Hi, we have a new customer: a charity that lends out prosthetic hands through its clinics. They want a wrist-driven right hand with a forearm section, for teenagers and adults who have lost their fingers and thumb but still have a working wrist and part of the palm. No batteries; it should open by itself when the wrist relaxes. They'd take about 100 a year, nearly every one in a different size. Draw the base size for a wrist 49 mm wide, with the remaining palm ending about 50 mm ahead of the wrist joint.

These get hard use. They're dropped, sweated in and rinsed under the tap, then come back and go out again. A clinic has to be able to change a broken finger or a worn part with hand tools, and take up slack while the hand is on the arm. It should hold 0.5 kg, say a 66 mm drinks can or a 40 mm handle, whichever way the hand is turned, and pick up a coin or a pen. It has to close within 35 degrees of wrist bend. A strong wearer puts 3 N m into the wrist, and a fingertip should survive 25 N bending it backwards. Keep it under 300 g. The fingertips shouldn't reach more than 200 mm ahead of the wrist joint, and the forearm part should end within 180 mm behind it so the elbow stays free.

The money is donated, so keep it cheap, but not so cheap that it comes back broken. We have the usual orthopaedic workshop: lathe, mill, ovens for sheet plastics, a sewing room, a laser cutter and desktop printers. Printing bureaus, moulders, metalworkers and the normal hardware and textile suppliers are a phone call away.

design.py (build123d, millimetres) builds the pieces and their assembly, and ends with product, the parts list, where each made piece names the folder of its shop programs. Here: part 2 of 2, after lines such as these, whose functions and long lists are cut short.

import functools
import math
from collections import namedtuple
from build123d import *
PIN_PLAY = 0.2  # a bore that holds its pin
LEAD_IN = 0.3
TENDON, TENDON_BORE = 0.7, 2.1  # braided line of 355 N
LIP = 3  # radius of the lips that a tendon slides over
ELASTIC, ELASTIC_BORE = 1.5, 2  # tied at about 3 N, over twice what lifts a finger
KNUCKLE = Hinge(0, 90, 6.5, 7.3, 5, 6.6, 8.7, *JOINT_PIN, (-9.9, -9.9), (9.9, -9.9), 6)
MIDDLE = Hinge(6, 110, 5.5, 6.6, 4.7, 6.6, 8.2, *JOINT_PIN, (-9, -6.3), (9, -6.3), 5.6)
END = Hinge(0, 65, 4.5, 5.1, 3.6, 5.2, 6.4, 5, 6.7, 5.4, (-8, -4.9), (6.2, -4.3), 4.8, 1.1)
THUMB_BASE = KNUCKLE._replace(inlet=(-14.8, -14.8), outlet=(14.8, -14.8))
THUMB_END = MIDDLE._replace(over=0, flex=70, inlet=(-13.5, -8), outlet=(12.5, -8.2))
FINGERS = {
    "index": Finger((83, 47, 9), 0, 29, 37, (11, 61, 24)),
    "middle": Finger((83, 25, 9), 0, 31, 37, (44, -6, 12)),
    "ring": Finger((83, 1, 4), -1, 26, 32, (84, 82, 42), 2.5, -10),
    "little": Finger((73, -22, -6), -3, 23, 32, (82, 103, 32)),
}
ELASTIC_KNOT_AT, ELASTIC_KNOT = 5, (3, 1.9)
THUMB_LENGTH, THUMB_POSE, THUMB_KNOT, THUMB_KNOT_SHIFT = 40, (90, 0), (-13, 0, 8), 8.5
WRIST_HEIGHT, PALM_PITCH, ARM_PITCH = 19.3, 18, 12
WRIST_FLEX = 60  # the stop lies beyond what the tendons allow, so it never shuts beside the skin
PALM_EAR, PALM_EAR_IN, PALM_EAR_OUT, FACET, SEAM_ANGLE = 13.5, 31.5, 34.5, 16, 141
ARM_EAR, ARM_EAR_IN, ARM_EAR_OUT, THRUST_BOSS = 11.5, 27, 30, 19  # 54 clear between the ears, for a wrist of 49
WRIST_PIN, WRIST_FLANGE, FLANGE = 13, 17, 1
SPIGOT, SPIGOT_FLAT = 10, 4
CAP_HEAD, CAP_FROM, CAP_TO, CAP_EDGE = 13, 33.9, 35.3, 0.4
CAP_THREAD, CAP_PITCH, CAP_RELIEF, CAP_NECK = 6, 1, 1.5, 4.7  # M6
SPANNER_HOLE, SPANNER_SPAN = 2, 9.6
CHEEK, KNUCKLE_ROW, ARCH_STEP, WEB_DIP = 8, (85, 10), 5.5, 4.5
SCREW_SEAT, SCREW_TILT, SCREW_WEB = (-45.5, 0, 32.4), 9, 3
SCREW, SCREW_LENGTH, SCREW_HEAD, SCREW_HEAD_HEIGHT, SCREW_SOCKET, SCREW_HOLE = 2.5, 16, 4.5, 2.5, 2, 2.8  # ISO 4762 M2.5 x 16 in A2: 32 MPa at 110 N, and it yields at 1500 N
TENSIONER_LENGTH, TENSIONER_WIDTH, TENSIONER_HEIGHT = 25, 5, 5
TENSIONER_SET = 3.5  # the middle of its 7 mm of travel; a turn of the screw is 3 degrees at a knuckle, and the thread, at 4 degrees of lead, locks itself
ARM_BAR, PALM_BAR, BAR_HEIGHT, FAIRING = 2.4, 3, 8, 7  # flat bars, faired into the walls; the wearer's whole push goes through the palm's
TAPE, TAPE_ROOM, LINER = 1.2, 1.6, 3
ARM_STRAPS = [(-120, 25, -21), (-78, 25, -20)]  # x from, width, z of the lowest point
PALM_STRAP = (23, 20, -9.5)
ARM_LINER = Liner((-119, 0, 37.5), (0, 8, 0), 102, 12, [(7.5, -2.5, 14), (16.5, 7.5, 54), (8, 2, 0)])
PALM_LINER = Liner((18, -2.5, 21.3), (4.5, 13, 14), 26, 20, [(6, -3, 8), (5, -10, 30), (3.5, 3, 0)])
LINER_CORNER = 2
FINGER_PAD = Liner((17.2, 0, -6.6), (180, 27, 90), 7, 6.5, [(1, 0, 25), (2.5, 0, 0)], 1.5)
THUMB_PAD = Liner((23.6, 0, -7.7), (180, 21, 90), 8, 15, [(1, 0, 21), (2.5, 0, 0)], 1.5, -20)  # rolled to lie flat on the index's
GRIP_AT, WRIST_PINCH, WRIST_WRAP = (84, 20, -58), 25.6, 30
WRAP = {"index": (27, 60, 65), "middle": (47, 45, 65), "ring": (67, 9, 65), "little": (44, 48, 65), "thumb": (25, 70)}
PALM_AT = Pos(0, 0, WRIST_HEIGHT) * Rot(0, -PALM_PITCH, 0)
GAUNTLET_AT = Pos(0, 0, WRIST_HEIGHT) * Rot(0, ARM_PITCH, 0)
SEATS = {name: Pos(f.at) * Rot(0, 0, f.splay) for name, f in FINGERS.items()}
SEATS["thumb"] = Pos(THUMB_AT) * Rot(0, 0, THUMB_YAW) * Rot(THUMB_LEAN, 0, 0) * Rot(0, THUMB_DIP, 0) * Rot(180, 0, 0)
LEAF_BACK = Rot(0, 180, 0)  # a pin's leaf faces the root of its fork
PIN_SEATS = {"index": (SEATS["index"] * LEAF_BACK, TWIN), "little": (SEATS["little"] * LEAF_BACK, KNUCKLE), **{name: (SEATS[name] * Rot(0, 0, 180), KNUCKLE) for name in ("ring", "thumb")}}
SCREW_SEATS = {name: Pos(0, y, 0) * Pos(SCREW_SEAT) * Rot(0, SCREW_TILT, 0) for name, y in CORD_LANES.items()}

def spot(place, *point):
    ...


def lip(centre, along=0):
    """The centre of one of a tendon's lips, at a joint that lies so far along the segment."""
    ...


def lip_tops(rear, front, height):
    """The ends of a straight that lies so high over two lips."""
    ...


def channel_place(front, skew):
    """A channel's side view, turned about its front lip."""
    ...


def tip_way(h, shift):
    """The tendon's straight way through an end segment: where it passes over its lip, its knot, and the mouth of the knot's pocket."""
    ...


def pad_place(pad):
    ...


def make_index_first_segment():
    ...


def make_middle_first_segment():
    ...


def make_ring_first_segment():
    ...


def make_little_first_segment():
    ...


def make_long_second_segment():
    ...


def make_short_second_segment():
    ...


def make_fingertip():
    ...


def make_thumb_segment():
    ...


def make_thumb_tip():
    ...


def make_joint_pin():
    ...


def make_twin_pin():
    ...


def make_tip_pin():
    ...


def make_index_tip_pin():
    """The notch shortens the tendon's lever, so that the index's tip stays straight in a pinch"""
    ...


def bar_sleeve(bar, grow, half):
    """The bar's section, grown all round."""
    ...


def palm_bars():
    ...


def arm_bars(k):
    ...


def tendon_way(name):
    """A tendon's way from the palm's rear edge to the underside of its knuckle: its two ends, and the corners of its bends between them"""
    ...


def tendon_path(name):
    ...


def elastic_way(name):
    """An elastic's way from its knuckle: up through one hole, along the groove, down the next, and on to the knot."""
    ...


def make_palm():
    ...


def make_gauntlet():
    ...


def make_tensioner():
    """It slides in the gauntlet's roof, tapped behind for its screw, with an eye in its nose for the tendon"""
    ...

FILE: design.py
def make_tension_screw():
    r, head = SCREW / 2, SCREW_HEAD / 2
    with BuildPart() as screw:
        with BuildSketch(Plane.XZ):
            Polygon((0, -SCREW_LENGTH), (r - LEAD_IN, -SCREW_LENGTH), (r, LEAD_IN - SCREW_LENGTH), (r, 0), (head, 0), (head, SCREW_HEAD_HEIGHT), (0, SCREW_HEAD_HEIGHT), align=None)
            chamfer(vertices().group_by(Axis.X)[-1].sort_by(Axis.Y)[-1], 0.2)
        revolve(axis=Axis.Z)
        with BuildSketch(Plane.XY.offset(SCREW_HEAD_HEIGHT)):
            RegularPolygon(SCREW_SOCKET / 2, 6, major_radius=False)
        extrude(amount=-SCREW_HEAD_HEIGHT / 2, mode=Mode.SUBTRACT)
    return screw.part


# Wrist pivots


def post_outline():
    """Radius and y, from the spigot's end over the journal to the flange's inner face"""
    end, spigot, journal, flange = CAP_FROM - PIN_PLAY, SPIGOT / 2, WRIST_PIN / 2, WRIST_FLANGE / 2
    return [(spigot - LEAD_IN, end), (spigot, end - LEAD_IN), (spigot, PALM_EAR_IN), (journal - LEAD_IN, PALM_EAR_IN), (journal, PALM_EAR_IN - LEAD_IN),
            (journal, ARM_EAR_IN + FLANGE), (flange, ARM_EAR_IN + FLANGE), (flange, ARM_EAR_IN + LEAD_IN), (flange - LEAD_IN, ARM_EAR_IN)]


def make_wrist_pin():
    """A binding post that goes in from the inside: a flush flange, the gauntlet's journal, and a flatted spigot for the palm's ear. It is tapped right through"""
    outline = post_outline()
    with BuildPart() as pin:
        with BuildSketch():
            Polygon((CAP_THREAD / 2, outline[0][1]), *outline, (CAP_THREAD / 2, ARM_EAR_IN), align=None)
        revolve(axis=Axis.Y)
        with Locations((0, PALM_EAR_IN, SPIGOT_FLAT)):
            Box(SPIGOT, SPIGOT, SPIGOT, align=(Align.CENTER, Align.MIN, Align.MIN), mode=Mode.SUBTRACT)
    return pin.part


def cap_outline():
    """Radius and y, from the stem's tip, which stays inside the pin, to the head's outer face"""
    r, head, neck, tip, lead = CAP_THREAD / 2, CAP_HEAD / 2, CAP_NECK / 2, ARM_EAR_IN + LEAD_IN, (CAP_THREAD - CAP_NECK) / 2
    return [(neck, tip), (r, tip + lead), (r, CAP_FROM - CAP_RELIEF), (neck, CAP_FROM - CAP_RELIEF), (neck, CAP_FROM), (head, CAP_FROM), (head, CAP_TO - CAP_EDGE), (head - CAP_EDGE, CAP_TO)]


def make_wrist_cap():
    """The binding screw: a round head on the outside, with two holes for a pin spanner. Its threaded stem is"""
    outline = cap_outline()
    with BuildPart() as cap:
        with BuildSketch():
            Polygon((0, outline[0][1]), *outline, (0, CAP_TO), align=None)
        revolve(axis=Axis.Y)
        with BuildSketch(Plane.XZ.offset(-CAP_TO)):
            with PolarLocations(SPANNER_SPAN / 2, 2):
                Circle(SPANNER_HOLE / 2)
        extrude(amount=CAP_TO - CAP_FROM, mode=Mode.SUBTRACT)
    return cap.part


# Straps and liners


def strap(bars, low):
    """Hook-and-loop tape led round both bars and closed on itself under the limb; drawn up short and as one band"""
    hems = []
    for bar in bars:
        edges = [spot(bar.place, way * (bar.half - 1), side * (BAR_HEIGHT / 2 - 1), bar.thickness / 2) for way in (-1, 1) for side in (-1, 1)]
        hems.append([min(edges[:2], key=lambda point: point.Z), min(edges[2:], key=lambda point: point.Z)])
    with BuildPart() as tape:
        for near, far in zip(*hems):
            ends = [(Vector(end.Y, end.Z), slant * 0.8 * TAPE) for end, slant in ((near, Vector(1, 1)), (far, Vector(-1, 1)))]
            with BuildSketch(Plane.YZ.offset(near.X)):
                with BuildLine():
                    for way in (1, -1):
                        start, stop = (middle + half * way for middle, half in ends)
                        ThreePointArc(start, ((near.Y + far.Y) / 2, low + way * TAPE), stop)
                    for middle, half in ends:
                        Line(middle + half, middle - half)
                make_face()
        loft(ruled=True)
        for bar in bars:
            add(bar_sleeve(bar, TAPE + 0.05, bar.half - 0.4))
            add(bar_sleeve(bar, 0.05, bar.half + 2), mode=Mode.SUBTRACT)
    return tape.part


def make_rear_strap():
    return strap(arm_bars(0), ARM_STRAPS[0][2])


def make_front_strap():
    return strap(arm_bars(1), ARM_STRAPS[1][2])


def make_palm_strap():
    return strap(palm_bars(), PALM_STRAP[2])


def panel_step(width, taper):
    """From one long edge of a liner's panel to the other."""
    return Rot(0, 0, -taper / 2) * Pos(0, width, 0) * Rot(0, 0, -taper / 2)


def liner_panel(length, width, taper, last):
    step = panel_step(width, taper)
    with BuildSketch() as panel:
        Polygon((0, 0), (length, 0), spot(step, length, 0, 0), spot(step, 0, 0, 0), align=None)
        if last:
            fillet(vertices().sort_by(Axis.Y)[-2:], LINER_CORNER)
    return panel.sketch


def liner(pattern):
    """Soft sheet, cut flat and curved to the face that it is stuck to"""
    edge, length, radius = Location(), pattern.length, pattern.radius
    with BuildPart() as foam:
        for width, taper, bend in pattern.panels:
            extrude(edge * liner_panel(length, width, taper, not bend), pattern.thickness, dir=Plane(edge).z_dir * -1)
            edge *= panel_step(width, taper)
            if bend:
                with BuildSketch(Plane(edge * Rot(90, 0, 0))):
                    Rectangle(length, pattern.thickness, align=(Align.MIN, Align.MAX))
                revolve(axis=Axis(spot(edge, 0, 0, -radius), -Plane(edge).x_dir), revolution_arc=bend)
                edge *= Pos(0, 0, -radius) * Rot(-bend, 0, 0) * Pos(0, 0, radius)
        mirror(about=Plane.XZ)
    return foam.part


def make_gauntlet_liner():
    return liner(ARM_LINER)


def make_palm_liner():
    return liner(PALM_LINER)


def make_finger_pad():
    return liner(FINGER_PAD)


def make_thumb_pad():
    return liner(THUMB_PAD)




def chain(seat, lengths, pose):
    places = [PALM_AT * seat * Rot(0, pose[0], 0)]
    for length, bend in zip(lengths, pose[1:]):
        places.append(places[-1] * Pos(length, 0, 0) * Rot(0, bend, 0))
    return places


PLACES = {name: chain(SEATS[name], (f.first, f.second), f.pose) for name, f in FINGERS.items()}
PLACES["thumb"] = chain(SEATS["thumb"], (THUMB_LENGTH,), THUMB_POSE)
WRIST_AT = [PALM_AT * Rot(0, 0, turn) for turn in (180, 0)]
TENSIONER_AT = {name: seat * Pos(SCREW_WEB + TENSIONER_SET, 0, 0) for name, seat in SCREW_SEATS.items()}

# Each digit's joints from the palm outward: name, the body that it moves, hinge, place, bend as it stands
Knuckle = namedtuple("Knuckle", "name moves hinge place bend")
DIGITS = {name: [Knuckle(f"{name} {joint}", f"{name} {body}", *rest) for joint, body, *rest in
                 zip(("knuckle", "middle joint", "end joint"), ("first", "second", "tip"), (KNUCKLE, MIDDLE, END), PLACES[name], f.pose)] for name, f in FINGERS.items()}
DIGITS["thumb"] = [Knuckle(f"thumb {joint}", f"thumb {body}", *rest) for joint, body, *rest in
                   zip(("base", "end joint"), ("first", "tip"), (THUMB_BASE, THUMB_END), PLACES["thumb"], THUMB_POSE)]
COPIES = {
    "index": ("Index first segment-1", "Long second segment-1", "Fingertip-1"),
    "middle": ("Middle first segment-1", "Long second segment-2", "Fingertip-2"),
    "ring": ("Ring first segment-1", "Short second segment-1", "Fingertip-3"),
    "little": ("Little first segment-1", "Short second segment-2", "Fingertip-4"),
    "thumb": ("Thumb segment-1", "Thumb tip-1"),
}
PINS = {
    "index": ("Twin pin-1", "Joint pin-1", "Index tip pin-1"),
    "middle": ("Twin pin-1", "Joint pin-2", "Tip pin-1"),
    "ring": ("Joint pin-6", "Joint pin-3", "Tip pin-2"),
    "little": ("Joint pin-7", "Joint pin-4", "Tip pin-3"),
    "thumb": ("Joint pin-8", "Joint pin-5"),
}
PADS = {**{name: f"Finger pad-{k + 1}" for k, name in enumerate(FINGERS)}, "thumb": "Thumb pad-1"}
PAD_PLACES = {name: places[-1] * pad_place(FINGER_PAD if name in FINGERS else THUMB_PAD) for name, places in PLACES.items()}
PALM_PINS = [PINS[name][0] for name in PIN_SEATS]
PIN_PLACES = {name: PALM_AT * seat for name, (seat, _) in PIN_SEATS.items()}
TIP_PIN_PLACES = {name: PLACES[name][1] * Pos(f.second, 0, 0) * LEAF_BACK for name, f in FINGERS.items()}
WRIST_PIVOTS = [f"Wrist {part}-{k + 1}" for part in ("pin", "cap") for k in range(len(WRIST_AT))]
TENSIONERS = {name: f"Tensioner-{k + 1}" for k, name in enumerate(TENSIONER_AT)}


def xyz(point):
    return [round(value, 3) for value in point]


def toward(place, *way):
    return xyz(spot(place, *way) - place.position)


def run(body, place, points):
    """A cord's stations on one body, each with the cord's direction there."""
    points = [spot(place, *point) for point in points]
    return [[body, xyz(point), xyz((points[min(k + 1, len(points) - 1)] - points[max(k - 1, 0)]).normalized())] for k, point in enumerate(points)]


def channel_run(joint, beyond, skew):
    """A tendon's stations over the two lips of a segment."""
    rear, front = lip(joint.hinge.outlet), lip(beyond.hinge.inlet, (beyond.place.position - joint.place.position).length)
    return run(joint.moves, joint.place * channel_place(front, skew), lip_tops(rear, front, TENDON_BORE / 2))


def round_hub(joint, notched):
    """A tendon's station under the hub of a tongue or under a tip pin, unless the joint is bent so far that it lifts well off."""
    h, halfway = joint.hinge, joint.place * Rot(0, -joint.bend / 2, 0)
    radius = (h.hub if h is not END else h.waist if notched else h.pin / 2) + TENDON / 2
    taut = -spot(Rot(0, joint.bend / 2, 0), h.outlet[0], 0, h.outlet[1]).Z - LIP - TENDON / 2
    return [[joint.moves, xyz(spot(halfway, 0, 0, -max(radius, taut))), toward(halfway, 1, 0, 0)]] if taut < radius + TENDON_BORE / 2 else []


def tendon(name):
    """From its tensioner over the wrist, through the palm's roof and under each pin to the knot in the tip."""
    joints, skew, bores = DIGITS[name], FINGERS[name].skew if name in FINGERS else 0, (PALM_AT * tendon_path(name)).order_edges()
    way = run("gauntlet", GAUNTLET_AT * TENSIONER_AT[name], [(x, 0, 0) for x in (TENSIONER_LENGTH, TENSIONER_LENGTH + 3)])
    way += [["palm", xyz(bore @ end), xyz(bore % end)] for bore, end in (*((bore, 0) for bore in bores), (bores[-1], 1))]
    for joint, beyond in zip(joints, joints[1:]):
        way += channel_run(joint, beyond, skew * (joint is joints[0])) + round_hub(beyond, name == "index")
    return way + run(joints[-1].moves, joints[-1].place, tip_way(joints[-1].hinge, THUMB_KNOT_SHIFT * (name == "thumb"))[:2])


def elastic(name):
    """From its tie-off over the back of each pin to the knot in the tip."""
    joints, seat = DIGITS[name], SEATS[name]
    start = elastic_way(name)[::-1] if name in FINGERS else [spot(seat, *THUMB_KNOT)]
    way = run("palm", PALM_AT, [*start, spot(seat, -1, 0, KNUCKLE.elastic)])
    for joint, beyond in zip(joints, joints[1:]):
        length = (beyond.place.position - joint.place.position).length
        way += run(joint.moves, joint.place, [(1, 0, joint.hinge.elastic), (length - 1, 0, beyond.hinge.elastic)])
    last = joints[-1]
    return way + run(last.moves, last.place, [(x, 0, last.hinge.elastic) for x in (1, ELASTIC_KNOT_AT + THUMB_KNOT_SHIFT * (name == "thumb"))])


def drawn(name, wrist):
    """How much tendon the wrist draws as it opens the gap between a tensioner and the palm."""
    nose = spot(GAUNTLET_AT * TENSIONER_AT[name], TENSIONER_LENGTH, 0, 0)
    bent, raised = ((spot(PALM_AT * Rot(0, angle, 0), *tendon_way(name)[0]) - nose).length for angle in (wrist, 0))
    return bent - raised


def taken(root, bend):
    """How much tendon a digit's root takes up as it bends: the two lips close up, and the line wraps further round them."""
    apart = lambda angle: 2 * math.hypot(*root.outlet) * math.sin(math.radians(root.flex - angle) / 2)
    return apart(0) - apart(bend) - (LIP + TENDON_BORE / 2) * math.radians(bend)


def free_bends(name, wrist):
    """A free digit bends at its root alone, where its tendon has the longest lever against the elastic."""
    (root, *beyond), line = (joint.hinge for joint in DIGITS[name]), drawn(name, wrist)
    return min((tenths / 10 for tenths in range(10 * root.flex + 1)), key=lambda bend: abs(taken(root, bend) - line)), *(-h.over for h in beyond)


def posture(wrist, held=None):
    """Joint values of the strung hand: free, or with the bends that something held in it gives its digits."""
    bends = held or {name: free_bends(name, wrist) for name in DIGITS}
    return {"wrist": wrist, **{joint.name: round(bend - joint.bend, 1) for name, joints in DIGITS.items() for joint, bend in zip(joints, bends[name])}}


def digit_joints(name):
    for joint, on in zip(DIGITS[name], ("palm", *(joint.moves for joint in DIGITS[name]))):
        yield {"name": joint.name, "type": "hinge", "on": on, "moves": joint.moves, "at": xyz(joint.place.position), "axis": toward(joint.place, 0, 1, 0),
               "range": [-joint.hinge.over - joint.bend, joint.hinge.flex - joint.bend], "holds_by": "hand",
               "after": {other.name: -other.bend for joints in DIGITS.values() for other in joints if other is not joint}}


def digit_stops(name):
    for joint, pair in zip(DIGITS[name], zip(("Palm-1", *COPIES[name]), COPIES[name])):
        yield from ({"joint": joint.name, "at": bend - joint.bend, "between": list(pair)} for bend in (-joint.hinge.over, joint.hinge.flex))


def pin_step(pin, place, travel=24):
    return {"put": [pin], "from": toward(place, 0, 1, 0), "travel": travel}


def digit_group(name):
    """A digit is pinned together straight, from its root to its tip."""
    steps = [{"put": [COPIES[name][0]]}]
    for joint, copy, pin in list(zip(DIGITS[name], COPIES[name], PINS[name]))[1:]:
        turn = {"at": xyz(joint.place.position), "axis": toward(joint.place, 0, 1, 0), "angle": -joint.bend}
        way = toward(joint.place * Rot(0, -joint.bend, 0), 1, 0, 0.35 if joint.hinge is END else -0.35)
        steps += [{"put": [copy], "turn": turn, "from": way, "travel": 25}, pin_step(pin, joint.place)]
    return {"group": name, "steps": [*steps, {"put": [PADS[name]], "from": toward(PAD_PLACES[name], 0, 0, 1), "travel": 10}]}


def digit_step(name):
    return {"put": [f"@{name}"], "from": toward(PALM_AT * SEATS[name], 1, 0, -0.35 if name in FINGERS else -0.8), "travel": 60}


if __name__ == "__main__":
    long_second, short_second, fingertip = make_long_second_segment(), make_short_second_segment(), make_fingertip()
    joint_pin, tip_pin = make_joint_pin(), make_tip_pin()
    wrist_pin, wrist_cap = make_wrist_pin(), make_wrist_cap()
    tensioner, tension_screw, finger_pad = make_tensioner(), make_tension_screw(), make_finger_pad()
    assembly = Compound(children=[
        GAUNTLET_AT * make_gauntlet(),  # Gauntlet-1
        PALM_AT * make_palm(),  # Palm-1
        PLACES["index"][0] * make_index_first_segment(),  # Index first segment-1
        PLACES["middle"][0] * make_middle_first_segment(),  # Middle first segment-1
        PLACES["ring"][0] * make_ring_first_segment(),  # Ring first segment-1
        PLACES["little"][0] * make_little_first_segment(),  # Little first segment-1
        *[PLACES[name][1] * long_second for name in ("index", "middle")],  # Long second segment
        *[PLACES[name][1] * short_second for name in ("ring", "little")],  # Short second segment
        *[PLACES[name][2] * fingertip for name in FINGERS],  # Fingertip
        PLACES["thumb"][0] * make_thumb_segment(),  # Thumb segment-1
        PLACES["thumb"][1] * make_thumb_tip(),  # Thumb tip-1
        PIN_PLACES["index"] * make_twin_pin(),  # Twin pin-1
        *[place * joint_pin for place in (*(places[1] for places in PLACES.values()), *(PIN_PLACES[name] for name in ("ring", "little", "thumb")))],  # Joint pin
        TIP_PIN_PLACES["index"] * make_index_tip_pin(),  # Index tip pin-1
        *[TIP_PIN_PLACES[name] * tip_pin for name in ("middle", "ring", "little")],  # Tip pin
        *[place * wrist_pin for place in WRIST_AT],  # Wrist pin
        *[place * wrist_cap for place in WRIST_AT],  # Wrist cap
        *[GAUNTLET_AT * place * tensioner for place in TENSIONER_AT.values()],  # Tensioner
        *[GAUNTLET_AT * seat * Rot(0, -90, 0) * tension_screw for seat in SCREW_SEATS.values()],  # Tension screw
        *[PAD_PLACES[name] * finger_pad for name in FINGERS],  # Finger pad
        PAD_PLACES["thumb"] * make_thumb_pad(),  # Thumb pad-1
        GAUNTLET_AT * Pos(ARM_LINER.at) * Rot(*ARM_LINER.tilt) * make_gauntlet_liner(),  # Gauntlet liner-1
        PALM_AT * Pos(PALM_LINER.at) * Rot(*PALM_LINER.tilt) * make_palm_liner(),  # Palm liner-1
        GAUNTLET_AT * make_rear_strap(),  # Rear strap-1
        GAUNTLET_AT * make_front_strap(),  # Front strap-1
        PALM_AT * make_palm_strap(),  # Palm strap-1
    ])

    PRINTED = ["Gauntlet", "Palm", "Index first segment", "Middle first segment", "Ring first segment", "Little first segment", "Long second segment", "Short second segment",
               "Fingertip", "Thumb segment", "Thumb tip", "Twin pin", "Joint pin", "Index tip pin", "Tip pin"]
    NYLON = {"material": "PA12", "finish": "#dfe08c plastic"}
    binding = lambda male, y0, y1: [{"male": male, "d": CAP_THREAD, "pitch": CAP_PITCH, "from": [0, y0, 0], "to": [0, y1, 0]}]
    product = {
        "name": "Wrist-driven prosthetic hand with forearm gauntlet",
        "yearly": 100,
        "pieces": {
            **{name: {"folder": name.lower().replace(" ", "_"), **NYLON} for name in PRINTED},
            "Wrist pin": {"folder": "wrist_pin", **NYLON, "threads": binding(False, CAP_FROM - PIN_PLAY, ARM_EAR_IN)},
            "Wrist cap": {"folder": "wrist_cap", **NYLON, "threads": binding(True, ARM_EAR_IN + LEAD_IN, CAP_FROM - CAP_RELIEF)},
            "Gauntlet liner": {"folder": "gauntlet_liner", "material": "foam", "finish": "#e8e4cf foam"},
            "Palm liner": {"folder": "palm_liner", "material": "foam", "finish": "#e8e4cf foam"},
            "Tensioner": {"folder": "tensioner", "material": "acetal (POM)", "finish": "white plastic"},
            "Finger pad": {"folder": "finger_pad", "material": "rubber NBR", "finish": "#e8e4cf rubber"},
            "Thumb pad": {"folder": "thumb_pad", "material": "rubber NBR", "finish": "#e8e4cf rubber"},
            "Tension screw": {"bought": "ISO4762 M2.5x16", "material": "stainless steel 304", "finish": "stainless steel"},  # an adjuster: its tendon's pull keeps its head seated
            "Rear strap": {"bought": "hook-and-loop tape 25 x 280", "material": "fabric", "finish": "white fabric", "grams": 3},
            "Front strap": {"bought": "hook-and-loop tape 25 x 240", "material": "fabric", "finish": "white fabric", "grams": 3},
            "Palm strap": {"bought": "hook-and-loop tape 20 x 220", "material": "fabric", "finish": "white fabric", "grams": 2},
        },
        "bodies": {
            "gauntlet": ["Gauntlet-1"],
            "palm": ["Palm-1", "Palm liner-1", "Palm strap-1", *PALM_PINS, *WRIST_PIVOTS],
            **{joint.moves: [copy, *(PINS[name][1:] if k == 1 else ()), *([PADS[name]] if joint is joints[-1] else ())]
               for name, joints in DIGITS.items() for k, (joint, copy) in enumerate(zip(joints, COPIES[name]))},
        },
        "joins": [
            *([pin, "Palm-1", "snap"] for pin in PALM_PINS),
            *([pin, COPIES[name][1], "snap"] for name in DIGITS for pin in PINS[name][1:]),
            *([PADS[name], COPIES[name][-1], "glue"] for name in DIGITS),
            ["Gauntlet liner-1", "Gauntlet-1", "glue"], ["Palm liner-1", "Palm-1", "glue"],
            # each strap is looped round its bars and closed by its own hooks
            ["Rear strap-1", "Gauntlet-1", "linked"], ["Front strap-1", "Gauntlet-1", "linked"], ["Palm strap-1", "Palm-1", "linked"],
        ],
        # The wearer's hand holds the wrist, and the digits only through the tendons; let go, the elastics pull every joint to its back stop.
        "joints": [
            {"name": "wrist", "type": "hinge", "on": "gauntlet", "moves": "palm", "at": [0, 0, WRIST_HEIGHT], "axis": [0, 1, 0], "range": [0, WRIST_FLEX], "holds_by": "hand", "lifted": True},
            *(joint for name in DIGITS for joint in digit_joints(name)),
        ],
        "stops": [*({"joint": "wrist", "at": at, "between": ["Palm-1", "Gauntlet-1"]} for at in (0, WRIST_FLEX)), *(stop for name in DIGITS for stop in digit_stops(name))],
        "drives": [],  # the wearer's wrist is the only power
        "tools": [{"on": "Palm-1", "at": xyz(spot(PALM_AT, *GRIP_AT)), "payload_kg": 0.5}],  # the middle of the grip; the digits carry the load to the palm
        # There is no supply, board or sensor. The wrist draws all five tendons alike, 0.5 mm a degree, and each one's screw takes out its slack.
        # The thumb's pad meets the index's at 25.6 degrees, with the knuckle 6 degrees short of its stop. As on every hand of this kind without a whippletree, a digit that meets something halts the others.
        # 3 N m at the wrist pull 110 N on the tendons together, and the palm's bends pass about 0.75 of that. The pull goes to the digits that bear:
        # it pinches with 5 N, and squeezes a can with about 7 N, where 0.5 kg need 4.5 N on rubber and nylon. The elastics straighten the digits and raise the palm.
        "cables": [
            *({"d": TENDON, "finish": "clear", "through": tendon(name)} for name in DIGITS),
            *({"d": ELASTIC, "finish": "#e6e6b0 rubber", "through": elastic(name)} for name in DIGITS),
        ],
        "order": [
            {"put": ["Gauntlet-1"]},
            {"put": list(TENSIONERS.values()), "from": toward(GAUNTLET_AT * SCREW_SEATS["middle"], 1, 0, 0), "travel": 45},  # with the tendons tied on
            {"put": [f"Tension screw-{k + 1}" for k in range(len(SCREW_SEATS))], "from": toward(GAUNTLET_AT * SCREW_SEATS["middle"], -1, 0, 0), "travel": 60},
            {"put": ["Gauntlet liner-1"], "from": toward(GAUNTLET_AT, 0, 0, -1), "travel": 60},
            *(digit_group(name) for name in DIGITS),
            {"group": "hand", "steps": [
                {"put": ["Palm-1"]},
                {"put": ["Palm liner-1"], "from": toward(PALM_AT, 0, 0, -1), "travel": 60},  # it leaves the tendons' five windows open
                digit_step("little"),
                # its pin comes up through the relief under the ring finger
                {"put": [PINS["little"][0]], "path": [toward(PALM_AT * SEATS["little"], *move) for move in ((0, CHEEK + KNUCKLE.blind + PIN_PLAY, 0), (1, 0, -3.5), (0, 3, 0), (0, 0, -50))]},
                digit_step("ring"), pin_step(PINS["ring"][0], PIN_PLACES["ring"], 45),
                digit_step("middle"), digit_step("index"), pin_step("Twin pin-1", PIN_PLACES["index"], 45),
                digit_step("thumb"), pin_step(PINS["thumb"][0], PIN_PLACES["thumb"]),
            ]},
            {"put": ["@hand"], "from": toward(PALM_AT * Rot(0, -30, 0), 1, 0, 0), "travel": 60},
            *({"put": [f"Wrist pin-{k + 1}"], "path": [toward(place, 0, -14, 0), [0, 0, -40]]} for k, place in enumerate(WRIST_AT)),
            *(pin_step(f"Wrist cap-{k + 1}", place) for k, place in enumerate(WRIST_AT)),  # then a wire draws each cord through, and it is knotted in its tip
            {"put": ["Rear strap-1", "Front strap-1", "Palm strap-1"], "in_place": "threaded"},
        ],
        "show": [
            {"move": posture(0), "seconds": 1.2},
            *({"move": posture(WRIST_PINCH * share), "seconds": 0.4, "steady": True} for share in (0.5, 1, 1, 0.5, 0)),  # a pinch
            *({"move": move, "seconds": 0.9} for move in (posture(WRIST_WRAP, WRAP), posture(WRIST_WRAP, WRAP), posture(0))),  # a grip round a handle
        ],
        "stands": False,  # it is worn: the forearm carries the gauntlet and the wearer's hand the palm
        "carries": [{"on": [COPIES[name][1] for name in FINGERS], "newtons": 5}],
        "spec": {
            "grams": 250,
            "loads": [
                {"joint": "wrist", "newton_metres": 3},
                # the least that a finger bears when it is bent back
                *({"on": COPIES[name][2], "newtons": 25, "way": toward(PLACES[name][2], 0, 0, 1)} for name in ("index", "middle")),
                # the whole pull of the wrist on one tensioner
                {"on": TENSIONERS["index"], "newtons": 110, "way": toward(GAUNTLET_AT * SCREW_SEATS["index"], 1, 0, 0)},
            ],
        },
    }
